People who have lost a leg above the knee tire quickly on a passive joint, which can neither lift them from a chair nor drive them up a stair. Prosthetic clinics need a powered knee leg, complete from the socket's mounting face to the shod foot, for active wearers, including heavy ones. It should follow the wearer's gait without anything worn on the other leg. If its power fails, it must not fold freely.

The clinic laminates the socket, sets the leg's length and angles, and keeps standard 30 mm tube and pyramid fittings for this. The wearer changes the battery without tools. The leg goes under trousers and out in the rain, but not under water.

The maker is a small orthopaedic device firm with machining, electronics assembly and test benches. Its regular suppliers cover castings, forgings, sheet metal, plastics, rubber, composites, springs, printing and surface treatment.

| Need | Target or limit |
|---|---|
| Yearly volume | 200 |
| Wearer | up to 165 kg |
| Proof load along the leg | 2,065 N |
| Body weight on the toe, 150 mm ahead of the leg's axis | 1,620 N |
| Kneeling on the front of the knee | 1,000 N |
| Knee travel | 0 to 120° |
| Knee torque | 31 N·m rated, 89 N·m peak |
| Knee speed | 300°/s |
| Floor to knee axis, shod | 520 mm, set for each wearer |
| Knee axis to socket face | at most 80 mm |
| Socket pattern | four M6 on a 36 mm square |
| Alignment, above and below | at least 5° each way |
| Knee and calf, standing | at most 120 mm wide and 120 mm deep |
| Complete mass with shoe | at most 5 kg |
| Battery energy | at least 45 Wh |
| Weather | rain and splashes |

# The design

**1. The toe, not the motor, sets the strength**

Body weight on the toe gives 1,620 N × 0.15 m = 243 N·m at the knee, 2.7 times the motor's peak. It acts toward full extension, so a solid stop can take it, and the gear need not. The top speed of 300°/s is 50 rpm.

**2. Motor and gear on the knee axis**

A ball screw in the calf is the alternative. With a 40 mm crank, 120° of travel leaves a lever of 20 mm at both ends, so 89 N·m needs 4.45 kN, and the screw fills the space that the battery wants.

I put a frameless motor and an 80:1 strain wave gear on the axis. At 70% efficiency the motor's 0.56 and 1.6 N·m become 31.4 and 89.6 N·m. The gear allows 44 N·m rated, 96 repeated and 165 momentary. The toe's 243 N·m would break that last limit, which confirms the stop.

**3. A spring link holds the motor housing**

Bolting the housing to the shin would pass every footfall shock straight into the gear teeth. A torsion spring on the axis would need width, and the knee already takes 105 of 120 mm over its caps. The calf has length to spare, so the housing rocks in the shin, and a link on a 30 mm lever ties it down.

- At 89 N·m the link carries 89 / 0.03 = 2.97 kN.
- Two opposed disc stacks of 1,190 N/mm each deflect 2,970 / 2,380 = 1.25 mm, or 2.4° at the housing. A Hall sensor reads this as torque.
- The stacks are preloaded by 1.4 mm. The stops meet at 1.7 mm, where one stack has gone slack and the other gives 3.1 × 1,190 = 3.69 kN, or 110 N·m. The motor's peak stays clear of them.

**4. Weight goes round the gear**

The drum, which is the thigh side, runs on two thin bearings round the motor housing and on a hub bearing at its far end. The housing runs in a crossed roller bearing in the motor cheek. Taken as a beam on supports 65.5 mm apart, that bearing sees 3.5 kN from the overhung link and 1.3 kN from the proof load: 4.8 kN against 11.7 kN static. Body weight on the toe gives no more, since a motor torque whose link force adds to the stop's also takes load off the stop.

The motor's heat leaves through these bearings, and aluminium outgrows steel. Over 55 K a 76.2 mm seat gains about 0.048 mm on its ring, so the drum's seat has 0.05 mm of shrink, and retaining compound for what tolerances take away.

**5. A low saddle with the stop built in**

The alignment pyramid sits on a saddle that is part of the drum, 45 mm above the axis. With the socket adapter the face lies at 72 mm. A nose on the saddle meets a polyurethane pad 42.2 mm ahead of the axis: 243 / 0.0422 = 5.8 kN, or 23 MPa on 35 × 7.2 mm. The saddle's rear face meets a second pad at 120°.

**6. A cast shin in two halves**

Milling the shell from solid would start from a block of about 107 × 95 × 240 mm, or 6.6 kg. In a one-piece casting, the screws that hold the actuator from behind would be out of reach. Front and rear halves are investment cast in A356 with 2.5 mm general walls, and milled only where something seats. Ribs and thick posts carry the stop's load past the battery opening.

The bearing seats are in separate 7075-T6 cheeks, which are bored on their own and doweled to the front half. The hub cheek can settle 0.6 mm each way along the axis before it is bolted.

**7. Battery in front**

Behind the calf the pack would be hard to reach when seated. In front, the wearer presses a latch, and the pack tips 15° on a bead at its heel and lifts out. Two pins at its foot and the latch at its top hold it, so the electrical blades need not carry its weight. Twelve cells give 44.4 V × 1.2 Ah = 53 Wh.

**8. No wire crosses the knee**

All boards are on the shin, in its battery or on the rocking housing, whose wires flex only ±3.25°. Magnetic encoders read rotor and joint.

Ground load could be measured in the foot, but its wires would run through a tube that the clinic saws. Instead, the lower pyramid hangs on a flexure with four gauged beams under the shin, which tells heel from toe.

No holding brake is drawn yet. Without power, a normally-on transistor shorts the motor phases and damps the knee.

**9. Tube and clinic fittings**

The pylon is 30 × 2.5 mm tube in 7075-T6. The toe load gives 243,000 / 1,372 mm³ = 177 MPa of bending, plus 7.5 MPa direct, against a yield of 503. Fatigue at the clamp's edge is still to be worked out. Bought titanium receivers grip the pyramids by four M8 set screws each.

**10. Keeping rain out**

A rubber wiper under the drum and a foam strip behind the front shield close the top of the electronics bay. A boot closes the bottom. Three 2.5 mm drains let out what passes.

**Making 200 a year**

- Drum, motor housing, end plate, shaft and link pieces: turned, with milled or drilled features.
- Cheeks, lever and flexure: milled from 7075-T6.
- Covers, front pad, battery case and latch: sintered PA12, since moulds would not pay. This allows pockets and pegs without draft.
- Wiper, boot and key: pressed in simple two-plate moulds. Stop pads: moulded TPU.
- Foams, gaskets and films: laser cut flat.
- Bought: motor, gear set, bearings, disc springs, cells, receivers, foot and shoe.

**Assembly and service**

1. Build the rotor into its end plate, and then into the housing with the stator.
2. Fit the gear and thin bearings, slide on the warmed drum and bolt the gear cup.
3. Add seal, cheek bearing and lever, then the warmed cheeks, and pin the preloaded link to the lever.
4. Bolt this actuator into the front half and fit the anchor screw, wiper and boards.
5. Close the rear half; add flexure, boot, rear cover and caps.
6. Fit adapters, pylon, foot and shoe, and swing in the battery.

The rear cover opens on four screws for access to the boards. The front pad and cap discs peel off.

**Check against the brief**

| Target | Verdict |
|---|---|
| 200 a year | open; the processes chosen suit about four legs a week, but the hours on machines and benches are not yet added up |
| 165 kg wearer, 2,065 N proof | missed in the flexure, whose beams must thicken for the heaviest wearer; the proof load is to be tested; receivers are rated for 166 kg, but the foot has no rating yet, and its maker must confirm one or another foot be chosen |
| 1,620 N on the toe | missed in the casting, and the rest to be tested, as the program's own load case acts only 70 mm ahead; tube at 185 MPa, casting beside the battery estimated at 140 against a yield of 185, too near for a load that comes at every step: the walls there must thicken, at a cost in mass, and by how much is to be worked out |
| Kneeling, 1,000 N | to be tested; shield estimated at 135 MPa |
| 0 to 120° | met, with a stop at each end |
| 31 N·m rated | open; 31.4 if the gear reaches 70%, which is to be measured; almost no margin, as below 69.2% a stronger motor is needed, and how long it can be held is to be tested |
| 89 N·m peak | open; 89.6 on the same guess, with 69.5% needed; almost no margin, and rising from a chair and climbing a stair are to be tried with the heaviest wearer |
| 300°/s | missed on a part-used pack: 315°/s at 48 V scales to 291 at 44.4 V; a faster winding, chosen for the pack's lowest voltage, must cure it, at more current for the same torque |
| 520 mm knee height | met, 246 + 59 of tube + 215 = 520; the tube is cut to suit |
| Socket face, 80 mm | met, 72 |
| M6 on 36 mm square | met |
| Alignment, 5° | met, about 7° |
| 120 × 120 mm | open; 106.5 × 99.8 over the key's rim as drawn, which leaves 13.5 of width for the brake and 20.2 of depth for the guard |
| 5 kg | open; 4.54 as drawn, which leaves 0.46 for brake, guard and thicker walls and beams, to be weighed once they are drawn |
| 45 Wh | met, 53 |
| Tool-free battery change | met; the latch moves 3 mm under a thumb, and no screw holds the pack |
| Follows the gait with nothing on the other leg | to be tested; joint angle, torque and ground load are read in the leg itself |
| No free fold without power | missed until the rotor has its brake, which is then to be tested; damping alone lets the knee sink at an estimated 40°/s under 60 N·m |
| Rain and splashes | to be tested |

**Trade-offs I accept, and hazards I do not**

- Peak torque and top speed do not come together: they make 466 W at the knee, and the 10 A fuse passes 444 W.
- Rated torque held without a pause warms the housing by an estimated 30 to 45 K or more, so the controller cuts the current back. That takes the knee below its 31 N·m, which I do not accept: a heat run must show for how long it holds, and the housing must shed more heat if that is too short.
- The unpowered knee damps, but neither locks nor swings. Since 1,620 N makes 60 N·m only 37 mm behind the axis, the rotor needs a power-off brake that slips; its torque, its width and what it draws from the pack to stay open are to be worked out.
- The extension stop is open and can pinch. A folding rubber guard must keep fingers out of it and of the rear stop.
- The flexure's roots have little fatigue margin for the heaviest wearer, and must be left smooth. Its beams must thicken until a fatigue sum and a cyclic test clear them, though the gauges then read less.

**Still to do; the model below lacks all the changes named above**

1. Draw and test flexure, casting, brake and finger guard; release waits for them.
2. Order and test a trial winding; release waits for it too.
3. Work out the tube's fatigue, settle the foot's rating, measure the gear's efficiency and make the heat run; release waits for these as well.

design.py (build123d, millimetres) builds the pieces and their assembly, and ends with product, the parts list, where each made piece names the folder of its shop programs. Its other words: bodies: what moves as one, the first standing still; joins: how the copies of a body hold; joints: a tree, each at 0 in the pose drawn; after: joints that move first; holds_by: the pair that keeps a setting, or hand, or load; stops: copies that meet at the end of a range; loops: pins that close a linkage; couples: gears, screws, belts and cables; springs: their two ends; order: each copy with the way it comes from, and how far; show: about six seconds of the product at work; stands: false if it is held, hung or bolted down; mounted: what a wall, door or bench holds; comes_out: pulls right out; bends: pressed aside as the other moves; in_place: wound, tied or threaded where it sits; carries: the load of its use; yearly: how many are made in a year; spec: the ratings, loads, sizes and flows of such a product; turn: leaves its place by turning; aside: pushed off its place meanwhile; drives: what moves each axis; tools: tool points with their payload; unit: two parts of one bought reducer or screw; harnesses: wires and cables with their ends, holds and runs, cut to length. Part 1 of 4:

FILE: design.py
"""Powered prosthetic knee with pylon and shod foot.

A frameless motor and a strain wave gear on the knee axis turn the thigh's drum. The motor housing rocks
in the shin and is tied to it by a spring link, whose deflection gives the torque.
Shin pieces have their origin on the knee axis, toes toward -y. Actuator pieces have the knee axis as their z.
"""
import functools
import math

from build123d import *


KNEE_HEIGHT = 520
FLEXION = 120
GEAR_RATIO = 80
LEAD_IN = 0.3
PRESS = 0.01  # of small rings, spigots and pins
SHRINK_FIT, HUB_FIT = 0.05, 0.035  # the main bearings' outer rings stay tight in light alloy up to 75 C
PUSH_FIT, NIP = 0.01, 0.03  # the inner rings on the warm motor housing have this play when cold, and the lever clamps them
GAP = 0.4  # round covers and the battery

# Screws: pitch, tap drill and clearance drill by size
PITCH = {2: 0.4, 2.5: 0.45, 3: 0.5, 4: 0.7, 5: 0.8, 6: 1, 8: 1.25}
TAP_DRILL = {2: 1.6, 2.5: 2.05, 3: 2.5, 4: 3.3, 5: 4.2, 6: 5, 8: 6.8}
CLEARANCE = {2: 2.4, 2.5: 2.9, 3: 3.4, 4: 4.5, 5: 5.5, 6: 6.6}

# Shin body. Rows: z, x0, x1, front y, rear y, fullness in front, fullness behind
SEAM_Y = 5
WALL = 2.5
SHIN_TOP, SHIN_BOTTOM = 15.5, -222
SHIN_ROWS = [(-226, -33, 33, -33, 33, 3.2, 3.2), (-196, -38, 35, -36, 38, 3.2, 3.3), (-160, -43, 36, -40, 43, 3, 3.2),
             (-130, -44, 37, -43, 46, 3, 3.2), (-100, -44, 38, -45, 48, 3, 3.2), (-76, -44, 39, -46, 40, 3, 3),
             (-56, -46, 48, -46, 34, 3, 3), (-36, -47, 52, -46, 33, 3, 3.3), (-14, -47, 52, -46, 33, 3.8, 3.4), (18, -47, 52, -46, 33, 3.8, 3.4)]
# The bulge over the spring link, in the same terms
BULGE_ROWS = [(-226, -24, 20, -10, 20, 3, 3), (-160, -33, 20, -20, 24, 5, 3), (-144, -45, 20, -29, 28, 6, 3), (-132, -51, 20, -33, 32, 6, 3), (-120, -54, 20, -36, 36, 6, 3),
              (-102, -54, 20, -38, 37, 6, 3), (-70, -54, 20, -41, 26, 6, 2.6), (-50, -54, 20, -43, 22, 6, 2.6), (-34, -51, 20, -43, 22, 6, 2.6),
              (-14, -49, 20, -43, 22, 5, 2.6), (18, -47, 20, -43, 22, 4, 2.6)]
BLEND = 2
SHOULDER_Z = -17  # top of the side walls
SHIELD = [(-60, SHOULDER_Z), (-39, SHOULDER_Z, 8), (-23, SHIN_TOP, 6), (23, SHIN_TOP, 6), (35, -9, 10), (45, SHOULDER_Z, 12), (60, SHOULDER_Z)]
SHIELD_BACK_Y, PAD_SEAT_Y = -41.3, -43.8
SHIELD_RIBS, SHIELD_RIB_TOP, SHIELD_ROOT = [-16.5, -7.75, 7.75, 16.5, 25.75], -3, -36  # they stand on the roof of the battery well
SHIELD_POSTS = [((-31, -106, -19, -22), -38.6), ((SHIELD_RIBS[-1], -71, 60, 5), -23), ((-32, 0, 32, 30), -30)]  # thick walls lead the stop's load past the well
FLOOR_Z, FLOOR_THREAD = (-205, -198), 8.6
DRAINS, DRAIN_D = [(x, FLOOR_Z[1] + 1.5) for x in (-32, -13, 13)], 2.5  # cast through the rear wall, above the contact unit
FLOOR_HOLE, FLOOR_HOLE_D, FLOOR_RIDGE = (0, 11), 10, (15, 2.5)  # the load board's wires rise through a ridge, above any water
CAST_STOCK = 0.6  # on machined faces
FRAME_SCREWS, FRAME_SCREW_SEAT = [(9, -64), (28, -82), (27, -136), (24, -191), (-25, -191), (-37, -142)], 22.8
FRAME_DOWELS = [(28, -108), (-14, -201.5)]
PLUG_AT, PLUG_D, PLUG_SEAT = (-25, -41), 8.4, -42  # its seat is blind, as the stop's load passes behind it
DIMPLE_AT, DIMPLE_R = (0, -50.3, -32.8), 6
SCOOP_Z, SCOOP, SCOOP_DEPTH = -72, (49.5, 106), (4, 0.9)  # the oval dish round the pack: finger deep at the side, shallow over the latch
PANEL_SEAM = [(44.6, -15), (46.6, -26), (60, -26), (60, -25.4), (47.1, -25.4), (45.2, -15)]

# Cheeks
FOOT_Y = (SEAM_Y, SEAM_Y + 12)
FOOT_TOP, MOTOR_FOOT_BOTTOM, HUB_FOOT_BOTTOM = -46, -80.5, -73
FOOT_GUSSET, FOOT_DOWEL_D, FOOT_DOWEL_HOLE, FOOT_DOWEL_DEPTH = [(0.6, 0), (0.6, -56), (SEAM_Y, -70)], 5, 5.02, 5.5
RING_BRACE = [(0, 0), (-12.5, -37), (-10, -45, 4), (SEAM_Y, -50), (SEAM_Y, 0)]  # takes the link's pull round the motor cheek's ring
MOTOR_FOOT_X, HUB_FOOT_X = -2, 16  # inner ends of the feet
MOTOR_FOOT_SCREWS, MOTOR_FOOT_DOWELS = [(-7.5, -53.2), (-14.5, -63.5), (-7.5, -75)], [(-15, -52), (-15, -75)]
HUB_FOOT_SCREWS, HUB_FOOT_DOWELS = [(21.5, -53.2), (21.5, -67.5)], [(29, -52), (29, -67.5)]
HUB_FLOAT, HUB_SLOT_DEPTH = 0.6, 7.5  # each way along the knee axis: the hub cheek settles where its bearing puts it, and is then bolted
MOTOR_CHEEK_R, HUB_CHEEK_R = 40.5, 30
CHEEK_FACE, CHEEK_WALL = 46, 3
HUB_FACE, HUB_WEB = 47.3, 2
HOOD_EDGE, HOOD_ROOT, HOOD_BORE = -16, -32, 73.6
EYE_ROOM_D, EYE_ROOM_AT = 60, (-7.6, -2.1)  # widens the hood round the rod's eye
PIN_WAY_D = 12  # the link pin swings in this hole of the hood, and is drawn out through it
HUB_CHEEK_INNER, HUB_ARM_OUTER = 35.6, 43
HUB_FOOT_SLOPE = [(HUB_ARM_OUTER, -50), (31, HUB_FOOT_BOTTOM - 4.6)]
CAP_SCREWS, CAP_SCREW_GRIP = [(-17, 0), (17, 0)], 1.8

# Caps
CAP_FACE, CAP_DISC_D, CAP_DISC_T = 52.5, 46, 1
MOTOR_CAP = [(30, 27, 24), (-17, 27, 20), (-39, -4, 5), (-22, -36, 9), (12, -36, 9), (30, -12, 20)]
HUB_CAP_R = 30.5
HUB_CAP = [(38, 36), (36.5, 41), (32.5, 48), (28, CAP_FACE)]

# Actuator stations along the knee axis, and its bearings: bore, outside, width
CHEEK_BEARING, THIN_BEARING = (60, 76, 8), (63.5, 76.2, 6.35)  # link pull and proof load put 4.8 kN on the cheek's crossed rollers
HUB_BEARING = (40, 52, 7)
TAIL_BEARING, NOSE_BEARING = (10, 19, 5), (12, 21, 5)
HOUSING_FACE, HOUSING_FLOOR, HOUSING_END = -28, -20, 2.5
SPACER_W = 4.5
MOTOR_CHEEK_INNER = HOUSING_FACE + CHEEK_BEARING[2]
THIN_BEARING_AT = [MOTOR_CHEEK_INNER + SPACER_W + k * THIN_BEARING[2] for k in range(2)]
BEARINGS_END = THIN_BEARING_AT[1] + THIN_BEARING[2]
TAIL_BEARING_AT, NOSE_BEARING_AT, HUB_BEARING_AT = -26, 1, 38
FLANGE_R, FLANGE_AT, LAND_R = 37, -2.3, 33.5
STATOR_D, STATOR_BORE, STATOR_AT, STACK, WINDING = 60, 37, -14.5, 13, 4.5
ROTOR_D, ROTOR_BORE, ROTOR_AT, ROTOR_L = 36, 16, -15.2, 14
GEAR_D, GEAR_AT, GEAR_L, RING_W, CUP_D, CUP_BOSS_D, CUP_BOSS_T = 70, 7.5, 29, 7.5, 51, 32, 5  # size 20 cup set
CUP_END = GEAR_AT + GEAR_L
WAVE_AT, WAVE_END, WAVE_BORE, WAVE_FLAT, WAVE_HUB_D = 8, 16, 8, 3.4, 14  # the hub clamps the nose bearing's inner ring
SPIGOT_D, SPIGOT_AT, SPIGOT_RELIEF, GEAR_PILOT_L = 60.2, -1.2, (58.6, 2), 3  # spigot and both gear pilots have no play
WINDING_ROOM, WINDING_ROOM_END = (33, 56), 4.5
RETAINER_BORE, RETAINER_T, RETAINER_HOLE, RETAINER_SINK, RETAINER_THREAD, NOSE_BOSS_AT = 19, 1.5, 2.6, 4.5, 4.4, NOSE_BEARING_AT + 0.1  # the retainer clamps its outer ring, which stands proud of the boss
PLATE_SCREW_SEAT = 4.8
LEAD_HOLE, LEAD_HOLE_D = (22, 0), 9
LEVER_DOWEL, LEVER_PILOT_D = (0, -25), 15
CUP_L, CUP_STEM_D, CUP_STEM_L, MAGNET_D, MAGNET_T, CUP_SHIM = 5.8, 5, 4, 6, 2.5, 0.5  # about 40 mT at both encoders

# Drum
DRUM_R, DRUM_MOUTH, DRUM_END = 40, -18, 35
HUB_FLOOR, HUB_RECESS_D = 39.8, 33
CUP_ROOM_R, DRUM_STEP_R, DRUM_END_WALL = 27, 30.5, 4
SADDLE_END, SADDLE_TOP, SADDLE_HALF = 17, 45, 26
STOP_Z, STOP_T, STOP_PAD, NOSE_Y = 17.5, 2, (35, 7.2), -46
NOSE_ROOT, SHIELD_HEAD_Y = -38.1, -38.6  # the rear edges of the stop's two faces
STOP_PEGS, STOP_PEG_D, STOP_PEG_DEPTH = [(-12, 0), (0, 0), (12, 0)], 3, 1.8  # each pad is pegged and bonded to its frame
SHIELD_PAD_AT, RAMP_PAD_AT = (((DRUM_MOUTH + SADDLE_END) / 2, arm) for arm in (SHIELD_HEAD_Y - STOP_PAD[1] / 2, 41))

# Spring link
LINK_X, LEVER_R, LINK_STROKE = -36, 30, 1.7
ROCK = math.degrees(math.asin(LINK_STROKE / LEVER_R))  # the housing's travel on its springs, each way
ANCHOR = (-17, -115)
LEVER_FACE, LEVER_DISC_R, FORK_GAP, FORK_END, FORK_EYE_R, FORK_ROOT, FORK_THROAT = -32.8, 33, 6.4, -42.4, 6.8, 15, 21.3
LEVER_LAND_D, LEVER_RELIEF = 64, 0.4
LINK_PIN_D, LINK_PIN_L, ROD_BUSH_D = 8, 16, 10  # the bush bears 22 MPa at rated torque, 62 at peak
POST_AT, POST_R, POST_END = (0, 19), 4.5, -39.2
LINK_L = math.sqrt(ANCHOR[0] ** 2 + ANCHOR[1] ** 2 - LEVER_R ** 2)  # the link stands square to the lever
LEVER_ANGLE = math.degrees(math.atan2(ANCHOR[1], ANCHOR[0]) - math.atan2(LINK_L, LEVER_R))
LEVER_PIN = (LEVER_R * math.cos(math.radians(LEVER_ANGLE)), LEVER_R * math.sin(math.radians(LEVER_ANGLE)))
SLEEVE_D, SLEEVE_BORE, SLEEVE_BASE, SLEEVE_FLOOR, TONGUE_D, TONGUE_W, TONGUE_END = 26, 23.2, 9.5, 12, 20, 10, -8.5
# Discs nested in pairs: 89 N m turns the lever 2.4 degrees and takes them from 515 to 930 MPa, half way to flat; the stops meet at 110 N m
DISC_D, DISC_BORE, DISC_T, DISC_PAIRS, STACK_FITTED = 23, 12.2, 1.25, 9, 26.5
PISTON_T, PISTON_HUB, PISTON_HUB_D, PISTON_FLATS = 3, STACK_FITTED - LINK_STROKE, 11.6, (10, 6)
PISTON_AT = SLEEVE_FLOOR + STACK_FITTED
GLAND_AT = PISTON_AT + PISTON_T + STACK_FITTED
GLAND_THREAD, GLAND_PITCH, GLAND_L, GLAND_FLANGE, GLAND_HOLES = 24, 0.75, 5.5, 1.5, [(-8.5, 0), (8.5, 0)]
ROD_D, ROD_EYE_R, ROD_EYE_W, ROD_FLAT, ROD_CENTRE, ROD_THREAD = 8, 7.3, 6, 33, 2, 10
ANCHOR_GAP, ANCHOR_SEAT, ANCHOR_HEAD_D, ANCHOR_HEAD_T, ANCHOR_KEY, ANCHOR_KEY_DEPTH = TONGUE_W + 0.6, -49, 13, 3.5, 4, 2.8
ANCHOR_D, ANCHOR_SHOULDER, ANCHOR_L = 8, 22, 29.5  # the shoulder lies in both lugs, and the tip stays short of the battery well
SIDE_HOLE_AT, SIDE_HOLE_D = (-24, -122), 2.5

# Pyramid of the standard modular prosthetic system, from the underside of its plate
PLATE_W, PLATE_L, PLATE_T, PLATE_CORNER = 34, 52, 4.5, 6.5
PYRAMID_SCREWS = [(x, y) for x in (-10.5, 10.5) for y in (-19.5, 19.5)]
DOME_R, DOME_CENTRE, NECK_D = 25, -14.3, 18
NECK_Z, PYRAMID_TOP, NECK_HALF, FLANK, NECK_ROOT = 8.9, 20.8, 5.4, 14, 3.2  # the root radius leaves a waist of 12.6
SET_SCREW_Z, SET_SCREW_L = 16.5, 14
RECEIVER_D, RECEIVER_BORE, RECEIVER_MOUTH, RECEIVER_END, SEAT_ANGLE = 34, 26, 6.5, 24, 30  # the bore leaves 7 degrees of alignment each way
MOUTH_R, LOBE_R, LOBE_FLATS, LOBE_CORNER, LOBE_Z = 14.5, 21.2, 34.6, 8.5, (7.6, 20)
SOCKET_PLATE, SOCKET_PLATE_T, SOCKET_SQUARE = 50, 6, 36  # four-hole socket pattern, M6 on 36

# Ground contact unit
FLEXURE_Z = (-218, FLOOR_Z[0])
FLEXURE_HALF = 24.5
FLEXURE = [(side * x, side * y, 3) for side in (1, -1) for x, y in ((25.5, -FLEXURE_HALF), (29.8, -14.8), (29.8, 14.8), (25.5, FLEXURE_HALF))]
BAR_HALF, RAIL_X, RAIL_T, WEB_T, WEB_W, WEB_ROOT, RAIL_GAP = 14.5, 19.3, 8.5, 6.5, 13, 4, 18  # 1000 N gives 40 microstrain at each gauge
FLEXURE_SCREWS = [(x, y) for x in (-23.8, 23.8) for y in (-16.5, 16.5)]
LOAD_POCKET_W, LOAD_POCKET_DEPTH = 13, 5
SOLDER_WELLS, SOLDER_WELL_START, SOLDER_WELL_DEPTH = [(0, -21), (0, 21)], 17, 7.8
STRAIN_GAUGES, STRAIN_GAUGE = [(side * (BAR_HALF + RAIL_X) / 2, end * FLEXURE_HALF) for end in (-1, 1) for side in (-1, 1)], (4.4, 0.8, 4.4)
WEB_Z = FLOOR_Z[0] - RAIL_T + WEB_T / 2
BOOT_TOP, BOOT_WALL, BOOT_COLLAR, BOOT_WEB, BOOT_SQUEEZE, BOOT_STRETCH = FLEXURE_Z[0] - 0.5, 2, 2.8, 1.2, 0.5, 0.9
BUNG_BORE, BUNG_D, BUNG_L, BUNG_Z = 1.7, FLOOR_HOLE_D + 1, 3, -198.5

# Pylon and foot
TUBE_D, TUBE_WALL = 30, 2.5  # heavy-duty tube of the 30 mm modular prosthetic system
ADAPTER_SHOULDER, ADAPTER_SPIGOT, ADAPTER_BORE = 28, 40, 18
FOOT_PYRAMID_Z = -329
CLAMP_D, CLAMP_END, CLAMP_BAND, CLAMP_LUG_W, CLAMP_LUG_Y, CLAMP_SLIT = 34, 50, 11, 16, -27, 1.5
SLIT_SAW, SLIT_AT = 63, (-36, CLAMP_END)
PINCH_Y, PINCH_Z, PINCH_SEAT = -21.5, CLAMP_END - CLAMP_BAND / 2, 6
TUBE_TOP, TUBE_BOTTOM = FLEXURE_Z[0] - ADAPTER_SHOULDER, FOOT_PYRAMID_Z + RECEIVER_END
TOE_ANGLE = 9
STEM_BOTTOM, BLADE_BACK = 143, 14
INSOLE, FOOT_BED = 22, 26
SOLE_ROWS = [(-2, -50, 50, -191, 116, 2.8, 2.8), (12, -52, 52, -196, 118, 2.8, 2.8), (26, -49, 49, -194, 113, 2.8, 2.8)]
SHOE_ROWS = [(20, -47, 47, -192, 111, 2.8, 2.8), (44, -47, 47, -187, 105, 2.8, 2.7), (56, -45, 45, -163, 101, 2.6, 2.6), (68, -43, 43, -117, 97, 2.4, 2.5),
             (90, -40, 40, -78, 89, 2.3, 2.4), (115, -36, 36, -45, 80, 2.3, 2.4), (150, -33, 33, -22, 74, 2.3, 2.4)]
SHOE_WIDEST_Y, SHOE_WALL = 10, 4
COLLAR = [(-60, 142), (6, 142, 10), (40, 112, 22), (66, 120, 15), (125, 122), (125, 170), (-60, 170)]
EYELET_X, EYELET_ROWS = 19, range(66, 140, 8)
LACE_BOW = [(12, -36, 134), (12, -52, 122), (10, -74, 117), (12, -96, 103), (14, -110, 82), (24, -96, 83), (26, -68, 103)]

# Battery. Face rows: z, crown y, x of the bevelled edge, y where the bevel starts
BATTERY_X0, BATTERY_TOP, BATTERY_BOTTOM = -18, -33, -196
BATTERY_FACE = [(BATTERY_X0, BATTERY_TOP, 10), (BATTERY_X0, BATTERY_BOTTOM, 8), (33.5, BATTERY_BOTTOM, 8), (37, -140), (37.5, BATTERY_TOP, 10)]
BATTERY_ROWS = [(-200, -38, 34, -28), (-160, -42.5, 36.5, -32), (-112, -46, 38, -36), (-70, -46.5, 39, -37), (-30, -46.5, 41, -38)]
BATTERY_STEP = [(-33, -28), (-33, -36), (-21, -140), (-21, -202)]  # y, z of the lid's back edge
BATTERY_BODY = [(BATTERY_X0, -49, 4), (BATTERY_X0, BATTERY_BOTTOM, 8), (28.5, BATTERY_BOTTOM, 8), (31, -49, 4)]
BATTERY_BACK, BATTERY_SPLIT, BATTERY_WALL = -3, -18, 1.8
WELL_BACK, WELL_FLARE = 0, 0.15  # the roof rises toward the mouth, so that the pack can tip out
HEEL, HEEL_D, HEEL_W, BATTERY_TILT = (-35, -195.4), 1.9, 18, 15  # the pack tips on this bead, and so lifts off its pins
FOOT_PINS, FOOT_PIN, PIN_POCKET = [(-7, -22), (17, -22)], (4, 12), (5, 4.3, 3.4)  # pocket: mouth, top, depth
GRIP_Z, GRIP_LIP, GRIP_BACK = (-90, -57), 1.1, -43
CUSHION, CUSHION_AT, CUSHION_SEAT = (30, 8, 1.5), (6, -57.5), 0.6  # it takes up the latch's play, and pushes the pack ajar
GAUGE = [(-10.5, -47, 5), (-8.5, -112, 6), (8.5, -112, 6), (10.5, -47, 5)]
GAUGE_Y, OVERLAY_T = -45.2, 0.2
GAUGE_LAMPS = [(0, -60 - 5.4 * k) for k in range(5)]
GAUGE_KEY, GAUGE_KEY_D, LAMP_D, LIGHT_PIPE = (0, -97), 14, 1.8, (2, 6.5)  # the film spans the key's opening and gives under 5 N
LATCH_RECESS_W, LATCH_RECESS_H, LATCH_TRAVEL = 21, 9, 3
LATCH_W, LATCH_Y, LATCH_FOOT, LATCH_PIN_Z, LATCH_SPRING_L = 11, (-41, -36.5), -47, -44.5, 8.5
LATCH_SPRINGS, LATCH_SPRING_D, LATCH_WIRE = [(side * 3, sum(LATCH_Y) / 2) for side in (-1, 1)], 3.8, 0.5  # 8 N at rest, 17 N to let go
LATCH_WAY, STRIKE_Y, LEDGE_Y = (-6.5, -38, 6.5, -30), -42.8, -45.4  # the thumb ledge lies 1 below the pack's face
CATCH_Y, CATCH_W, CATCH_T, CATCH_TIP, LEDGE_Z = STRIKE_Y + 0.1, 20, 0.5, -30.4, (-38.5, -35.5)
CELLS_SIZE, CELLS_AT = (41, 25.4, 129), (4.9, -18.5, -117.5)
CELL_TABS = (CELLS_AT[1] - CELLS_SIZE[1] / 2 - 2, CELLS_AT[2] - CELLS_SIZE[2] / 2 + 13)  # y, z where the leads leave their cover
CELL_FOAM = (38, 122)
CELL_GUARD, CELL_GUARD_Z, WAFER_HEAD = (40, 115, 0.5), -111, (4.2, 0.8)  # the cells can swell 2.9, or 11%, before their guard meets a screw head
CONTACT_SIZE, CONTACT_DEPTH, CONTACT_SCREW_SPAN, BLADE_SPAN = (16, 8), 9, 23, 8
CONTACT_AT = (1, BATTERY_BOTTOM + CONTACT_SIZE[1] / 2)

# Front pad
PAD = [(-21, 13, 7), (-26, -4, 30), (-22, -24, 4), (0, -29, 60), (22, -24, 4), (26, -4, 30), (21, 13, 7)]
PAD_CROWN, PAD_EDGE = -50.4, -46.2
KEY_Z, KEY_SIZE, KEY_RIM = -2, (16, 18, 6), (27, 28, 9)
KEY_RIM_Y, KEY_SUNK = PAD_CROWN - 1.4, 1.5  # the wearer kneels on the rim
PAD_NOTCH = ((0, -27.6), 1, 1.6, 0.4)  # for lifting the pad
PAD_PEGS = [(-12, -20), (12, -20)]
KEY_PIP, KEY_FEET = (0, 2), [(-8.5, 2), (8.5, 2)]
PAD_WIRE_HOLE = (0, -20.5, 9, 7)

# Rear cover
HATCH = [(-19, -92, 9), (-15, -172, 9), (15, -172, 9), (19, -92, 9)]
HATCH_SEAT, HATCH_LEDGE, GASKET_T, GASKET_FREE, COLLAR_D = 33, 4, 1.6, 2, 5.4  # collars round the screws stop the squeeze at 20%
HATCH_SCREWS = [(-12, -99), (12, -99), (-9, -165), (9, -165)]
SOUND_SLOTS, SOUND_SLOT = [(0, -140 - 4 * k) for k in range(4)], (16, 1.6, 0.7)
MEMBRANE, MEMBRANE_AT, MEMBRANE_Y = (22, 20, 0.3), (0, -146), 40.8
RAMP_HALF, RAMP_T, DECK_Y, SHELF_Z = 27, 6, 18.3, (-40, -33)
RAMP_RIBS, RAMP_RIB_T = [-14.5, -0.5], 4.5  # they lead the flexion stop's load down the rear wall
RAMP_RIB = [(DECK_Y, FOOT_TOP), (DECK_Y, -54), (23.5, -59), (HATCH_SEAT - HATCH_LEDGE, -94), (70, -94), (70, FOOT_TOP)]
BUTTRESS, BUTTRESS_X = [(SEAM_Y + 1, -58), (DECK_Y, -46.6), (70, -46.6), (70, -64), (SEAM_Y + 1, -64)], (0, 12)  # props the ramp on the top frame screw's boss
HEAD_ROOM_D, HEAD_ROOM_Y = 10, 22.8  # round the heads of the cheek screws

# Seals round the drum
WIPER = [(-1, FOOT_TOP), (DECK_Y + 0.3, FOOT_TOP), (DECK_Y + 0.2, -42.9), (8, -42), (7, -39.1), (6.2, -39.1), (5, -43), (-0.9, -44.3)]
WIPER_EAR_TOP, WIPER_NOTCH = -38.5, (2.4, 7)
SHIELD_SEAL = (50, 6, 2)

# Boards: outline u0, v0, u1, v1, thickness, holes, hole size
STACK_HOLES = [(-21, 35), (11, 35), (-21, -35), (3, -35)]
BOARDS = {
    "encoder": ((-12, -13, 12, 9), 1, [(-9, 4), (9, 4)], 2.2),
    "spring": ((-14, -12, 14, 4), 1, [(-11, -2), (11, -2)], 2.2),
    "keypad": ((-15, -11, 15, 8), 1, [(-11.5, -7.5), (11.5, -7.5)], 2.2),
    "load": ((-5.5, -23, 5.5, 23), 1, [(0, -8), (0, 1)], 2.2),
    "gauge": ((-14, -42, 24, 39.5), 1.6, [(-10.5, 30), (20.5, 30), (-10.5, -17), (20.5, -17)], 2.4),
    "drive": ((-25, -59, 25, 39), 1.6, [*STACK_HOLES, (8, -55)], 2.7),
    "control": ((-25, -39, 25, 39), 1.6, STACK_HOLES, 2.7),
}
BOARD_CORNER = 2.5
STACK_AT, DRIVE_BOARD_Y, STANDOFF_L = (-4, -125), 2.4, 12
GAUGE_BOARD_Y = -35.4
GAUGE_LEADS, GAUGE_LEAD_PITCH, GAUGE_LEAD_HOLE = [(11, -39), (19, -39)], 4, 1.7  # a pair from the cells, a pair to the blades
THERMAL_PAD, THERMAL_PAD_AT = (32, 52), (2, -119)
LINK_SOCKET_U = -9
RESISTOR, RESISTOR_HOLE, RESISTOR_LEADS = (20.7, 15.8, 4.8), 5, (4, 10.2)  # TO-247; leads: length as cut, pitch
RESISTOR_AT, RESISTOR_SEAT, RESISTOR_THREAD = (1.5, -185.5), 32.5, 4.2
TIE_MOUNT_H, TIE_Z, UPPER_TIE_Z, TIE_X = 3.2, -68, -43, -26

# Nets of the plugs, from pin 1
PHASE_PINS, THERMISTOR_PINS = ["PHASE_A", "PHASE_B", "PHASE_C"], ["NTC", "GND"]
ENCODER_PINS = ["+3V3", "GND", "SCK", "MISO", "MOSI", "CS"]
TORQUE_PINS, KEYPAD_PINS, LOAD_PINS = ["+3V3", "GND", "TORQUE"], ["KEY", "GND"], ["+3V3", "GND", "TOE", "HEEL"]
BRIDGE_PINS = {net: ["+3V3", net + "_P", "GND", "+3V3", net + "_N", "GND"] for net in LOAD_PINS[2:]}
LINK_PINS = ["+12V", "GND", "PWM_A", "PWM_B", "PWM_C", "ENABLE", "GND", "I_A", "I_B", "V_BUS", "PRESSED", "ON_OFF"]
DUMP_PINS = ["FUSED", "DUMP"]
BALANCE_PINS = [f"CELL{k}" for k in range(12, -1, -1)] + THERMISTOR_PINS


def polar(radius, count, start=0):
    return [(radius * math.cos(a), radius * math.sin(a)) for a in (math.radians(start + 360 * k / count) for k in range(count))]


# Bolt circles of the actuator
PLATE_SCREWS, RING_SCREWS, CUP_SCREWS, LEVER_SCREWS = polar(33.3, 16, 11.25), polar(31, 16), polar(12, 8), polar(25, 4, 45)
RETAINER_SCREWS = polar(13.5, 4)
SOCKET_SCREWS = polar(SOCKET_SQUARE / math.sqrt(2), 4, 45)
BOARD_POSTS = [(STACK_AT[0] - u, STACK_AT[1] + v) for u, v in BOARDS["drive"][2]]
STACK_POSTS = BOARD_POSTS[:len(STACK_HOLES)]
KEYPAD_SCREWS = [(u, KEY_Z + v) for u, v in BOARDS["keypad"][2]]
GAUGE_SCREWS = [(u, GAUGE_KEY[1] + v) for u, v in BOARDS["gauge"][2]]
SPRING_BOARD_SCREWS = [(u, POST_AT[1] + v) for u, v in BOARDS["spring"][2]]
RESISTOR_SCREW = (RESISTOR_AT[0] - RESISTOR_HOLE, RESISTOR_AT[1])
LOW_FRAME_SCREWS = FRAME_SCREWS[3:5]
CONTACT_SCREWS = [(CONTACT_AT[0] + s * CONTACT_SCREW_SPAN / 2, CONTACT_AT[1]) for s in (-1, 1)]

ADD, CUT, KEEP = Mode.ADD, Mode.SUBTRACT, Mode.INTERSECT
X, Y, Z = Vector(1, 0, 0), Vector(0, 1, 0), Vector(0, 0, 1)
RAMP_SLOPE, RAMP_LEVEL = FLEXION - 90, -SADDLE_HALF - STOP_T
STOP_SEATS = [Pos(*SHIELD_PAD_AT, SHIN_TOP), Rot(-RAMP_SLOPE, 0, 0) * Pos(*RAMP_PAD_AT, RAMP_LEVEL)]


# ---------------------------------------------------------------- sketches and features

def outline(points, grow=0):
    """A polygon of (u, v) or (u, v, corner radius), grown all round."""
    with BuildSketch(mode=Mode.PRIVATE) as sketch:
        corners = [p[:2] for p in points]
        turning = sum(a[0] * b[1] - a[1] * b[0] for a, b in zip(corners, corners[1:] + corners[:1]))
        Polygon(*(corners if turning > 0 else corners[::-1]), align=None)
        for u, v, radius in (p for p in points if len(p) == 3):
            fillet(sketch.vertices().sort_by_distance((u, v, 0))[0], radius)
        if grow:
            offset(amount=grow, kind=Kind.INTERSECTION)
    return sketch.sketch


def box(u0, v0, u1, v1, radius=0):
    """A rectangle between two corners."""
    return outline([(u, v, radius) if radius else (u, v) for u, v in ((u0, v0), (u1, v0), (u1, v1), (u0, v1))])


def patch(centre, width, height, radius=0):
    """A rectangle about its centre."""
    return box(centre[0] - width / 2, centre[1] - height / 2, centre[0] + width / 2, centre[1] + height / 2, radius)


def discs(d, centres=((0, 0),)):
    with BuildSketch(mode=Mode.PRIVATE) as sketch:
        with Locations(*[tuple(c[:2]) for c in centres]):
            Circle(d / 2)
    return sketch.sketch


def blend(radius):
    """Rounds the inside corners of the open sketch."""
    offset(amount=radius)
    offset(amount=-radius)


def along_x(sketch, x0, x1, mode=ADD):
    """Extrudes a sketch drawn in (y, z)."""
    return extrude(Plane.YZ.offset(x0) * sketch, x1 - x0, dir=X, mode=mode)


def along_y(sketch, y0, y1, mode=ADD):
    """Extrudes a sketch drawn in (x, z)."""
    return extrude(Plane.XZ.offset(-y0) * sketch, y1 - y0, dir=Y, mode=mode)


def along_z(sketch, z0, z1, mode=ADD):
    """Extrudes a sketch drawn in (x, y)."""
    return extrude(Plane.XY.offset(z0) * sketch, z1 - z0, dir=Z, mode=mode)


def chamfered(profile):
    """A closed profile whose corners (r, z, size) are broken at 45 degrees."""
    points = []
    for k, p in enumerate(profile):
        for q in (profile[k - 1], profile[(k + 1) % len(profile)]) if len(p) == 3 else ():
            share = p[2] / math.dist(p[:2], q[:2])
            points.append((p[0] + (q[0] - p[0]) * share, p[1] + (q[1] - p[1]) * share))
        points += [p] if len(p) == 2 else []
    return points


def turned(profile, mode=ADD):
    """Revolves a profile of (r, z) or (r, z, chamfer) about z."""
    return revolve(Plane.XZ * outline(chamfered(profile)), Axis.Z, mode=mode)


def at(point, way=Z):
    """A place on a face that looks along way."""
    return Location(Plane(tuple(point), z_dir=way))


def on_z(points, z, way=1):
    return [at((u, v, z), Z * way) for u, v, *_ in points]


def on_y(points, y, way=1):
    return [at((u, y, v), Y * way) for u, v, *_ in points]


def bore(places, profile):
    tool = Solid.revolve((Plane.XZ * outline(profile)).face(), 360, Axis.Z)
    add([place * tool for place in places], mode=CUT)


def drilled(places, d, depth, sink=0):
    """Holes that end in the drill's point, with a 90 degree countersink of diameter sink."""
    mouth = [(sink / 2, 0), (d / 2, (d - sink) / 2)] if sink else [(d / 2, 0)]
    bore(places, [(0, 0), *mouth, (d / 2, -depth), (0, -depth - d / 2 * math.tan(math.radians(20)))])


def reamed(places, d, depth):
    """Blind dowel holes with a lead-in, drilled 0.2 under and 0.6 deeper."""
    r, floor = round(d - 0.2, 1) / 2, depth + 0.6
    bore(places, [(0, 0), (d / 2 + LEAD_IN, 0), (d / 2, -LEAD_IN), (d / 2, -depth), (r, -depth), (r, -floor), (0, -floor - r * math.tan(math.radians(20)))])


def tapped(places, size, depth):
    """Blind threads, drilled 1.6 pitches deeper than they are tapped."""
    r, floor = TAP_DRILL[size] / 2, depth + 1.6 * PITCH[size]
    bore(places, [(0, 0), (size / 2, 0), (size / 2, -depth), (r, -depth), (r, -floor), (0, -floor - r * math.tan(math.radians(20)))])


# ---------------------------------------------------------------- sculpted bodies

def row_at(rows, z):
    """The row at height z, on curves that pass through the given rows and never overshoot them."""
    k = max(0, min(sum(r[0] <= z for r in rows) - 1, len(rows) - 2))
    step = rows[k + 1][0] - rows[k][0]
    t = (z - rows[k][0]) / step

    def slope(j, i):
        before, after = ((rows[m + 1][i] - rows[m][i]) / (rows[m + 1][0] - rows[m][0]) for m in (max(j - 1, 0), min(j, len(rows) - 2)))
        return 2 * before * after / (before + after) if before * after > 0 else 0

    return [(1 + 2 * t) * (1 - t) ** 2 * rows[k][i] + t * (1 - t) ** 2 * step * slope(k, i)
            + t * t * (3 - 2 * t) * rows[k + 1][i] + t * t * (t - 1) * step * slope(k + 1, i) for i in range(1, 7)]


def reach(tables, z, angle):
    """How far the blended sections reach from their middle at that height and bearing."""
    c, s, far = math.cos(angle), math.sin(angle), 0
    for rows, middle in tables:
        x0, x1, front, rear, n_front, n_rear = row_at(rows, z)
        depth, n = (rear - middle, n_rear) if s > 0 else (front - middle, n_front)
        r = (abs(c / (x1 if c > 0 else x0)) ** n + abs(s / depth) ** n) ** (-1 / n)
        far = max(far, r) + max(BLEND - abs(far - r), 0) ** 2 / (4 * BLEND)
    return far


def sculpted(tables, heights, wall=0, count=64):
    """A loft through level sections; with wall, the room that lies so far inside it."""
    rows, middle = tables[0]
    sections = []
    for z in heights:
        x0, x1, front, rear = row_at(rows, z)[:4]
        points = []
        for k in range(count):
            turn = 2 * math.pi * k / count + math.pi / 2
            a = math.atan2(math.sin(turn) * abs((rear if math.sin(turn) > 0 else front) - middle), math.cos(turn) * (x1 - x0) / 2)
            r = reach(tables, z, a)
            round_about = (reach(tables, z, a + 0.05) - reach(tables, z, a - 0.05)) / (0.1 * r)
            upward = (reach(tables, z + 2, a) - reach(tables, z - 2, a)) / 4
            r -= wall * math.hypot(1, round_about, upward)
            points.append(Vector(r * math.cos(a), middle + r * math.sin(a), z))
        sections.append(Wire([Edge.make_spline(points, periodic=True, parameters=list(range(count + 1)))]))
    return Solid.make_loft(sections)


def steps(rows, count, past=0):
    low, high = rows[0][0] - past, rows[-1][0] + past
    return [low + (high - low) * k / count for k in range(count + 1)]


@functools.cache
def shin(wall=0, heights=None):
    return sculpted([(SHIN_ROWS, SEAM_Y), (BULGE_ROWS, SEAM_Y)], heights or steps(SHIN_ROWS, 36, wall / 4), wall)


@functools.cache
def battery_face(wall=0):
    """The crowned front of the pack, with the bevel along its outer edge."""
    sections = []
    for z, crown, edge, bevel in BATTERY_ROWS:
        crown, edge, bevel = crown + wall, edge - wall, bevel + wall
        arc = [Vector(-22, crown + 1.8, z), Vector(0, crown, z), Vector(18, crown + (bevel - crown) * 0.2, z), Vector(edge - 3.5, bevel, z)]
        rest = [arc[-1], Vector(edge, bevel + 5.5, z), Vector(edge, 0, z), Vector(-22, 0, z), arc[0]]
        sections.append(Wire([Edge.make_spline(arc, parameters=[0, 22, 40, 58]), *(Edge.make_line(p, q) for p, q in zip(rest, rest[1:]))]))
    return Solid.make_loft(sections)


# ---------------------------------------------------------------- shin body

def ahead_of_step(grow=0):
    """All that lies in front of the battery lid's back edge, in (y, z)."""
    return outline([(-70, BATTERY_STEP[0][1]), *((y + grow, z) for y, z in BATTERY_STEP), (-70, BATTERY_STEP[-1][1])])


def well_section(y, grow):
    rise = WELL_FLARE * (BATTERY_BACK + grow - y)
    (x0, top, r), left, right, (x1, _, _) = BATTERY_BODY
    return Plane.XZ.offset(-y) * outline([(x0, top + rise, r), left, right, (x1 + rise * (x1 - right[0]) / (top - right[1]), top + rise, r)], grow)


def battery_well(grow):
    with BuildPart(mode=Mode.PRIVATE) as well:
        along_y(outline(BATTERY_FACE, grow), -70, BATTERY_SPLIT + 2)
        along_y(box(20, BATTERY_BOTTOM + 8 - grow, 60, -74 + grow), -70, BATTERY_SPLIT + 2)  # the lid overhangs the side wall
        along_x(ahead_of_step(grow), -70, 70, KEEP)
        loft([well_section(y, grow) for y in (-40, BATTERY_BACK + grow)], ruled=True)
    return well.part


def finger_scoop():
    def oval(size, depth_at):
        points = [(u * size * SCOOP[0] / 2, SCOOP_Z + v * size * SCOOP[1] / 2, u * u) for u, v in polar(1, 24)]
        return Wire([Edge.make_spline([Vector(x, depth_at(x, z, side), z) for x, z, side in points], periodic=True, parameters=list(range(25)))])

    def skin(x, z):
        x0, x1, front, _, n, _ = row_at(SHIN_ROWS, z)
        return SEAM_Y + (front - SEAM_Y) * (1 - abs(x / (x1 if x > 0 else x0)) ** n) ** (1 / n)

    return Solid.make_loft([oval(1, lambda *_: -60), oval(1, lambda x, z, side: skin(x, z) - 0.1 - 0.5 * side),
                            oval(0.7, lambda x, z, side: skin(x, z) + SCOOP_DEPTH[0] * side + SCOOP_DEPTH[1] * (1 - side)), oval(0.5, lambda *_: -38)], ruled=True)


def knee_room():
    """What the drum, the cheeks and the caps take out of the top of the body."""
    with BuildPart(mode=Mode.PRIVATE) as room:
        along_y(outline([*SHIELD, (60, 50), (-60, 50)]), -70, 70)
        along_x(discs(-2 * SHIELD_BACK_Y - 0.2), HOOD_ROOT - 1.5, HUB_CHEEK_INNER)
        along_x(discs(-2 * SHIELD_BACK_Y - 0.2) & box(-50, HOOD_EDGE - 0.7, 0, 0), -47, HOOD_ROOT)
        for x0, x1 in ((-47, HOOD_ROOT), (HUB_CHEEK_INNER - 1.5, 47)):  # between these the shield follows the drum, and thickens under the stop
            along_x(box(SHIELD_BACK_Y, -6, 0, 30), x0, x1)
        along_x(box(SHIELD_HEAD_Y, 0, 0, 30), -47, 47)
        along_x(box(0, SHELF_Z[1], 70, 0), HOOD_ROOT - 1.5, HUB_CHEEK_INNER)
        along_x(outline(MOTOR_CAP, GAP), -70, -40)
        along_x(discs(2 * (HUB_CAP_R + GAP)), 30, 70)
        along_x(box(0, -HUB_CAP_R - GAP, SEAM_Y + 1, 0), 30, 70)
    return room.part


def flexed(y, z):
    """Where a point of the thigh lies at full flexion."""
    c, s = math.cos(math.radians(FLEXION)), math.sin(math.radians(FLEXION))
    return (y * c + z * s, z * c - y * s)


def ramp(depth):
    """The room that the thigh's saddle needs at full flexion, in (y, z)."""
    return outline([(0, 0), flexed(SADDLE_HALF + depth, 0), flexed(SADDLE_HALF + depth, 110), flexed(0, 110)])


def peg_holes(seat):
    extrude(Plane(seat) * discs(STOP_PEG_D, STOP_PEGS), -STOP_PEG_DEPTH, mode=CUT)


def hatch_opening(grow=0):
    with BuildSketch(mode=Mode.PRIVATE) as sketch:
        add(outline(HATCH, grow - 3))
        for x, z in HATCH_SCREWS:
            add(patch((x + math.copysign(4, x), z + (4 if z > STACK_AT[1] else -4)), 16 - 2 * grow, 16 - 2 * grow, 4), mode=CUT)
    return sketch.sketch


@functools.cache
def front_casting(stock=0):
    face = SEAM_Y + stock
    with BuildPart(mode=Mode.PRIVATE) as room:  # the hollow, less all that stands in it
        add(shin(WALL))
        add(battery_well(WELL_BACK - BATTERY_BACK), mode=CUT)
        along_y(box(25, FLOOR_Z[1] - 1, 60, -70), -70, WELL_BACK, CUT)
        along_z(box(-60, -70, 60, 20), FLOOR_Z[0] - CAST_STOCK, FLOOR_Z[1], CUT)
        along_y(box(BATTERY_X0 - 3, FLOOR_Z[1] - 1, 30, BATTERY_BOTTOM + 9), -70, WELL_BACK, CUT)
        for x0, x1, r in ((-60, ANCHOR_SEAT + 1, 9.5), (-60, LINK_X - ANCHOR_GAP / 2, 7), (LINK_X + ANCHOR_GAP / 2, BATTERY_X0 - 1, 7)):
            along_x(outline([(-70, ANCHOR[1] - r), (ANCHOR[0] + r, ANCHOR[1] - r, r - 0.5), (ANCHOR[0] + r, ANCHOR[1] + r, r - 0.5), (-70, ANCHOR[1] + r)]), x0, x1, CUT)
        along_y(box(MOTOR_CHEEK_INNER + GAP, MOTOR_FOOT_BOTTOM - 4, MOTOR_FOOT_X, FOOT_TOP - 0.5, 5.5), -1, 20, CUT)
        along_y(box(HUB_FOOT_X, HUB_FOOT_BOTTOM, 33.6, FOOT_TOP - 0.5, 5.5), -1, 20, CUT)
        for x, z in FRAME_SCREWS + FRAME_DOWELS[:1]:
            if x > BATTERY_X0:
                along_y(discs(9, [(x, z)]), -1, 20, CUT)
            else:
                along_y(box(x - 4, z - 11, x + 8, z + 4, 3.5) if (x, z) in LOW_FRAME_SCREWS else box(x - 16, z - 4, x + 4, z + 4, 3.5), -70, 20, CUT)
        along_y(discs(6, BOARD_POSTS), -1, DRIVE_BOARD_Y + stock, CUT)
        along_y(box(-27, SHIELD_ROOT, 27, 30), -70, SHIELD_BACK_Y, CUT)
        for x in SHIELD_RIBS:
            along_y(box(x - WALL / 2, SHIELD_ROOT, x + WALL / 2, SHIELD_RIB_TOP), -70, BATTERY_STEP[0][0] + WELL_BACK - BATTERY_BACK, CUT)
        for corners, back in SHIELD_POSTS:
            along_y(box(*corners), -70, back, CUT)
        along_y(box(*LATCH_WAY[:3], LATCH_WAY[3] + WALL), -70, -36, CUT)
        along_y(box(*LATCH_WAY), STRIKE_Y, -25)
    with BuildPart(mode=Mode.PRIVATE) as seam:
        along_y(outline(PANEL_SEAM), -60, -10)
        add(Pos(-0.3, 0.6, 0) * shin(), mode=CUT)
    with BuildPart(mode=Mode.PRIVATE) as half:
        add(shin())
        along_z(box(-70, -70, 70, face), SHIN_BOTTOM, 30, KEEP)
        add([finger_scoop(), seam.part], mode=CUT)
        add(room.part, mode=CUT)
        add(knee_room(), mode=CUT)
        add(battery_well(GAP), mode=CUT)
        along_y(outline(PAD, GAP), -60, PAD_SEAT_Y, CUT)
        along_y(patch(PAD_WIRE_HOLE[:2], *PAD_WIRE_HOLE[2:], 2), -60, -38, CUT)
        along_y(discs(PLUG_D + 0.2, [PLUG_AT]), -60, PLUG_SEAT, CUT)
        along_y(patch(CONTACT_AT, CONTACT_SIZE[0] + 2 * GAP, CONTACT_SIZE[1] + 2 * GAP), -5, 2, CUT)
        with Locations(DIMPLE_AT):
            Sphere(DIMPLE_R, mode=CUT)
    return half.part


def make_front_frame():
    through = SEAM_Y - BATTERY_BACK
    with BuildPart() as frame:
        add(front_casting())
        along_z(outline(FLEXURE, GAP), SHIN_BOTTOM, FLOOR_Z[0], CUT)
        drilled(on_y(MOTOR_FOOT_SCREWS + HUB_FOOT_SCREWS, SEAM_Y), 5, through)
        drilled(on_y([p for p in FRAME_SCREWS if p[0] > BATTERY_X0], SEAM_Y), 4, through)
        tapped(on_y([p for p in FRAME_SCREWS if p[0] < BATTERY_X0], SEAM_Y), 4, 9)
        reamed(on_y(FRAME_DOWELS, SEAM_Y), 3, 5)
        reamed(on_y(MOTOR_FOOT_DOWELS + HUB_FOOT_DOWELS, SEAM_Y), FOOT_DOWEL_D, FOOT_DOWEL_DEPTH)
        drilled(on_y(BOARD_POSTS, DRIVE_BOARD_Y) + on_y(CONTACT_SCREWS, WELL_BACK), 2.5, 5)
        along_y(discs(2, KEYPAD_SCREWS), PAD_SEAT_Y, -38, CUT)
        along_y(discs(2.5, PAD_PEGS), PAD_SEAT_Y, -38, CUT)
        along_x(discs(ANCHOR_HEAD_D + 1, [ANCHOR]), -60, ANCHOR_SEAT, CUT)
        along_x(discs(SIDE_HOLE_D, [SIDE_HOLE_AT]), -60, ANCHOR_SEAT, CUT)
        reamed([at((ANCHOR_SEAT, *ANCHOR), -X)], ANCHOR_D, ANCHOR_SHOULDER + GAP)
        along_x(discs(6, [ANCHOR]), LINK_X, BATTERY_X0, CUT)
        tapped(on_z([p for p in FLEXURE_SCREWS if p[1] < SEAM_Y], FLOOR_Z[0], -1), 5, FLOOR_THREAD)
        along_z(discs(FOOT_PIN[0], FOOT_PINS), FLOOR_Z[0], BATTERY_BOTTOM, CUT)
        peg_holes(STOP_SEATS[0])
    return frame.part


def resistor_pad():
    return patch(RESISTOR_AT, RESISTOR[0] + 1, RESISTOR[1] + 0.6, 1)

@functools.cache
def rear_casting(stock=0):
    with BuildPart(mode=Mode.PRIVATE) as room:
        add(shin(WALL))
        along_z(box(-60, -20, 60, 70), FLOOR_Z[0] - CAST_STOCK, FLOOR_Z[1], CUT)
        along_z(box(-FLOOR_RIDGE[0] / 2, -20, FLOOR_RIDGE[0] / 2, 70), FLOOR_Z[1], FLOOR_Z[1] + FLOOR_RIDGE[1], CUT)
        along_y(resistor_pad(), RESISTOR_SEAT - stock, 70, CUT)
        along_y(discs(11, FRAME_SCREWS) + [box(x - 5.5, FLOOR_Z[0], x + 5.5, z) for x, z in LOW_FRAME_SCREWS], -20, 70, CUT)
        along_y(discs(7, FRAME_DOWELS[:1]), -20, 70, CUT)
        for x, z in (*FRAME_SCREWS[1:3], FRAME_SCREWS[5], FRAME_DOWELS[0]):  # webs to the side walls
            along_y(box(x, z - 2, 60, z + 2) if x > 0 else box(-60, z - 5, x, z + 2), -20, 70, CUT)
        along_y(outline(HATCH, GAP + WALL), HATCH_SEAT - HATCH_LEDGE, 70, CUT)
        along_x(ramp(STOP_T + RAMP_T) & box(DECK_Y, -80, 70, SHELF_Z[1]), -RAMP_HALF - RAMP_RIB_T, RAMP_HALF + RAMP_RIB_T, CUT)  # ramp and shelves roof the electronics over
        for x in RAMP_RIBS:
            along_x(outline(RAMP_RIB), x - RAMP_RIB_T / 2, x + RAMP_RIB_T / 2, CUT)
        along_x(outline(BUTTRESS), *BUTTRESS_X, CUT)
        along_y(discs(HEAD_ROOM_D, [MOTOR_FOOT_SCREWS[0], HUB_FOOT_SCREWS[0]]), SEAM_Y, HEAD_ROOM_Y)
        along_x(box(DECK_Y, SHELF_Z[0], 70, SHELF_Z[1]), HOOD_ROOT - 1.5, HUB_ARM_OUTER, CUT)
    with BuildPart(mode=Mode.PRIVATE) as half:
        add(shin())
        along_z(box(-70, SEAM_Y - stock, 70, 70), SHIN_BOTTOM, SHOULDER_Z - 0.5, KEEP)
        add(room.part, mode=CUT)
        add(knee_room(), mode=CUT)
        along_x(ramp(STOP_T), -RAMP_HALF, RAMP_HALF, CUT)
        along_y(outline(HATCH, GAP), HATCH_SEAT, 70, CUT)
        along_y(hatch_opening(), 20, 70, CUT)
        along_y(discs(8.2, FRAME_SCREWS), FRAME_SCREW_SEAT + CAST_STOCK, 70, CUT)
        along_y(discs(DRAIN_D, DRAINS), SEAM_Y, 70, CUT)
    return half.part


def make_rear_frame():
    with BuildPart() as frame:
        add(rear_casting())
        along_z(outline(FLEXURE, GAP), SHIN_BOTTOM, FLOOR_Z[0], CUT)
        along_y(discs(8, FRAME_SCREWS), FRAME_SCREW_SEAT, FRAME_SCREW_SEAT + 1, CUT)
        along_y(discs(CLEARANCE[4], FRAME_SCREWS), SEAM_Y, FRAME_SCREW_SEAT, CUT)
        reamed(on_y(FRAME_DOWELS, SEAM_Y, -1), 3.03, 5.3)
        along_y(discs(3, HATCH_SCREWS), HATCH_SEAT - HATCH_LEDGE, HATCH_SEAT, CUT)
        tapped(on_z([p for p in FLEXURE_SCREWS if p[1] > SEAM_Y], FLOOR_Z[0], -1), 5, FLOOR_THREAD)
        along_z(discs(FLOOR_HOLE_D, [FLOOR_HOLE]), FLOOR_Z[0], FLOOR_Z[1] + FLOOR_RIDGE[1], CUT)
        tapped(on_y([RESISTOR_SCREW], RESISTOR_SEAT, -1), 3, RESISTOR_THREAD)
        peg_holes(STOP_SEATS[1])
    return frame.part


def make_rear_cover():
    seat = HATCH_SEAT + GASKET_T
    with BuildPart(mode=Mode.PRIVATE) as room:
        add(shin(2))
        along_y(hatch_opening(), seat - 1, 70, KEEP)
        along_y(patch(MEMBRANE_AT, 60, MEMBRANE[1] + 1), MEMBRANE_Y, 70, CUT)
    with BuildPart() as cover:
        add(shin())
        along_y(outline(HATCH), seat, 70, KEEP)
        add(room.part, mode=CUT)
        along_y(discs(COLLAR_D, HATCH_SCREWS), HATCH_SEAT, seat)
        along_y(discs(CLEARANCE[3], HATCH_SCREWS), HATCH_SEAT, 70, CUT)
        along_y(discs(6.4, HATCH_SCREWS), seat + 3, 70, CUT)
        for slot in SOUND_SLOTS:
            along_y(patch(slot, *SOUND_SLOT), seat, 70, CUT)
    return cover.part


def gasket_outline():
    with BuildSketch(mode=Mode.PRIVATE) as sketch:
        add(outline(HATCH))
        add(hatch_opening(), mode=CUT)
        add(discs(COLLAR_D + 0.4, HATCH_SCREWS), mode=CUT)
    return sketch.sketch


def make_cover_gasket():
    with BuildPart() as gasket:
        along_z(gasket_outline(), 0, GASKET_FREE)
    return gasket.part


def make_drum_wiper():
    """It lies on the cheeks' feet, wipes the drum, and sheds the water over the ramp."""
    ear = outline([(FOOT_Y[1], FOOT_TOP), WIPER[1], (DECK_Y + 0.04, WIPER_EAR_TOP), (FOOT_Y[1] + 0.2, WIPER_EAR_TOP)])
    with BuildPart() as wiper:
        along_x(outline(WIPER), MOTOR_CHEEK_INNER, HUB_CHEEK_INNER)
        along_x(ear, HOOD_ROOT, MOTOR_CHEEK_INNER + 1)
        along_x(ear, RAMP_HALF, HUB_ARM_OUTER)
        along_z(patch((0, WIPER[0][0]), *WIPER_NOTCH, 1), FOOT_TOP, 0, CUT)  # the key's wires are sealed into this notch
    return wiper.part


def make_shield_seal():
    with BuildPart() as strip:
        along_z(patch((0, 0), *SHIELD_SEAL[:2], 1), 0, SHIELD_SEAL[2])
    return strip.part


def make_blanking_plug():
    with BuildPart() as plug:
        add(shin())
        along_y(discs(PLUG_D, [PLUG_AT]), -60, PLUG_SEAT, KEEP)
    return plug.part


def cap_features(way, seat):
    """The disc's recess, the hollow for a sensor board, and two screw seats."""
    along_z(discs(CAP_DISC_D + 2 * GAP), *sorted((way * (CAP_FACE - CAP_DISC_T), way * 60)), CUT)
    with BuildSketch(mode=Mode.PRIVATE) as hollow:
        Circle(CAP_DISC_D / 2 - 2)
        add([patch((u * 1.35, v), 20, 8, 3.5) for u, v in CAP_SCREWS], mode=CUT)
    along_z(hollow.sketch, -60, 60, CUT)
    along_z(discs(CLEARANCE[2.5], CAP_SCREWS), -60, 60, CUT)
    along_z(discs(5.6, CAP_SCREWS), *sorted((way * (seat + CAP_SCREW_GRIP), way * 60)), CUT)


def make_motor_cap():
    with BuildPart() as cap:
        along_z(outline(MOTOR_CAP), -CAP_FACE, -CHEEK_FACE)
        chamfer(cap.faces().sort_by(Axis.Z)[0].edges(), 1.8)
        along_y(outline([(-27, -CAP_FACE - 0.5), (-40, -CHEEK_FACE - 0.5), (-40, -CAP_FACE - 0.5)]), -40, 40, CUT)  # the point falls away toward the front
        cap_features(-1, CHEEK_FACE)
        along_z(discs(LINK_PIN_D, [LEVER_PIN]), -CHEEK_FACE, HOUSING_FACE - LINK_PIN_L - 0.6)  # keeps the link pin in
        along_z(box(-14.6, 8, 14.6, POST_AT[1] + 4.6, 3), -CHEEK_FACE - 4.3, 0, CUT)  # room for the spring sensor
    return cap.part


def make_hub_cap():
    with BuildPart(mode=Mode.PRIVATE) as frame:  # where the shin body stands
        along_x(outline([*((z + 2 * GAP, x, *r) for x, z, *r in SHIELD[4:]), (-60, 60), (-60, SHIELD[3][0]), (SHIELD[3][1] + 2 * GAP, SHIELD[3][0])]), -60, 60)
        along_z(discs(2 * HUB_CAP_R), HUB_FACE, 60, CUT)
    with BuildPart() as cap:
        with BuildSketch(Plane.XZ):
            with BuildLine():
                Spline(*HUB_CAP)
                Polyline(HUB_CAP[-1], (0, CAP_FACE), (0, HUB_FACE), (30.8, HUB_FACE), (34.5, 41), (36, HUB_CAP[0][1]), HUB_CAP[0])
            make_face()
        revolve(axis=Axis.Z)
        add(frame.part, mode=CUT)
        cap_features(1, HUB_FACE)
        along_x(outline([(-40, HUB_FACE - 1), (-12, HUB_FACE - 1), (-12, HUB_FACE + 3.2), (-27, HUB_FACE + 3.2), (-32, HUB_FACE + 1)]), -4, 14, CUT)  # wire way
    return cap.part


def make_cap_disc():
    with BuildPart() as disc:
        along_z(discs(CAP_DISC_D), 0, CAP_DISC_T)
    return disc.part


def make_front_pad():
    (u0, v0, u1, v1), key = BOARDS["keypad"][0], (0, KEY_Z)
    with BuildPart() as pad:
        with BuildSketch(Plane.XY.offset(-40)):
            with BuildLine():
                ThreePointArc((-27, PAD_EDGE), (0, PAD_CROWN), (27, PAD_EDGE))
                Polyline((27, PAD_EDGE), (27, PAD_SEAT_Y), (-27, PAD_SEAT_Y), (-27, PAD_EDGE))
            make_face()
        extrude(amount=70)
        along_y(outline(PAD), -60, PAD_SEAT_Y, KEEP)
        along_x(outline([(PAD_CROWN - 0.5, -22), (PAD_EDGE, -29.5), (PAD_CROWN - 0.5, -29.5)]), -30, 30, CUT)
        along_x(outline([(PAD_CROWN - 0.5, 11.5), (PAD_EDGE - 1, 14), (PAD_CROWN - 0.5, 14)]), -30, 30, CUT)
        loft([Plane.XZ.offset(-y) * patch(key, KEY_RIM[0] - 2 * less, KEY_RIM[1] - 2 * less, KEY_RIM[2] - less) for y, less in ((PAD_CROWN + 1.5, 0), (KEY_RIM_Y, 2.5))])
        along_y(patch(*PAD_NOTCH), -60, PAD_SEAT_Y, CUT)
        along_y(patch(key, KEY_SIZE[0] + 0.6, KEY_SIZE[1] + 0.6, KEY_SIZE[2] + 0.3), -60, PAD_SEAT_Y, CUT)
        along_y(box(u0 - 0.5, KEY_Z + v0 - 0.5, u1 + 0.5, KEY_Z + 11.5, 3), PAD_SEAT_Y - 4.2, PAD_SEAT_Y, CUT)
        along_y(box(-5.5, -24, 5.5, 0, 2), PAD_SEAT_Y - 4.2, PAD_SEAT_Y, CUT)
        along_y(discs(2.1, PAD_PEGS), PAD_SEAT_Y, PAD_SEAT_Y + 2)
    return pad.part


def make_key():
    """A silicone key along z from the face of its board: a thin skirt under the pad, and a pip over the switch."""
    with BuildPart() as key:
        along_z(patch((0, 0), *KEY_SIZE), 2.9, PAD_SEAT_Y - BOARDS["keypad"][1] - KEY_RIM_Y - KEY_SUNK)
        fillet(key.faces().sort_by(Axis.Z)[-1].edges(), 1)
        along_z(box(-10.5, -2.5, 10.5, 11, 2), 2.4, 2.9)
        along_z(discs(3, KEY_FEET), 0, 2.4)
        along_z(discs(3, [KEY_PIP]), 2.15, 2.4)
        along_z(box(-4, -10, 4, -4.5, 0.8), 2.9, 4.2, CUT)  # clears the board's socket over the whole stroke
    return key.part


def make_stop_pad():
    with BuildPart() as pad:
        along_z(patch((0, 0), *STOP_PAD, 1), 0, STOP_T)
        along_z(discs(STOP_PEG_D - 0.1, STOP_PEGS), 0.2 - STOP_PEG_DEPTH, 0)
    return pad.part
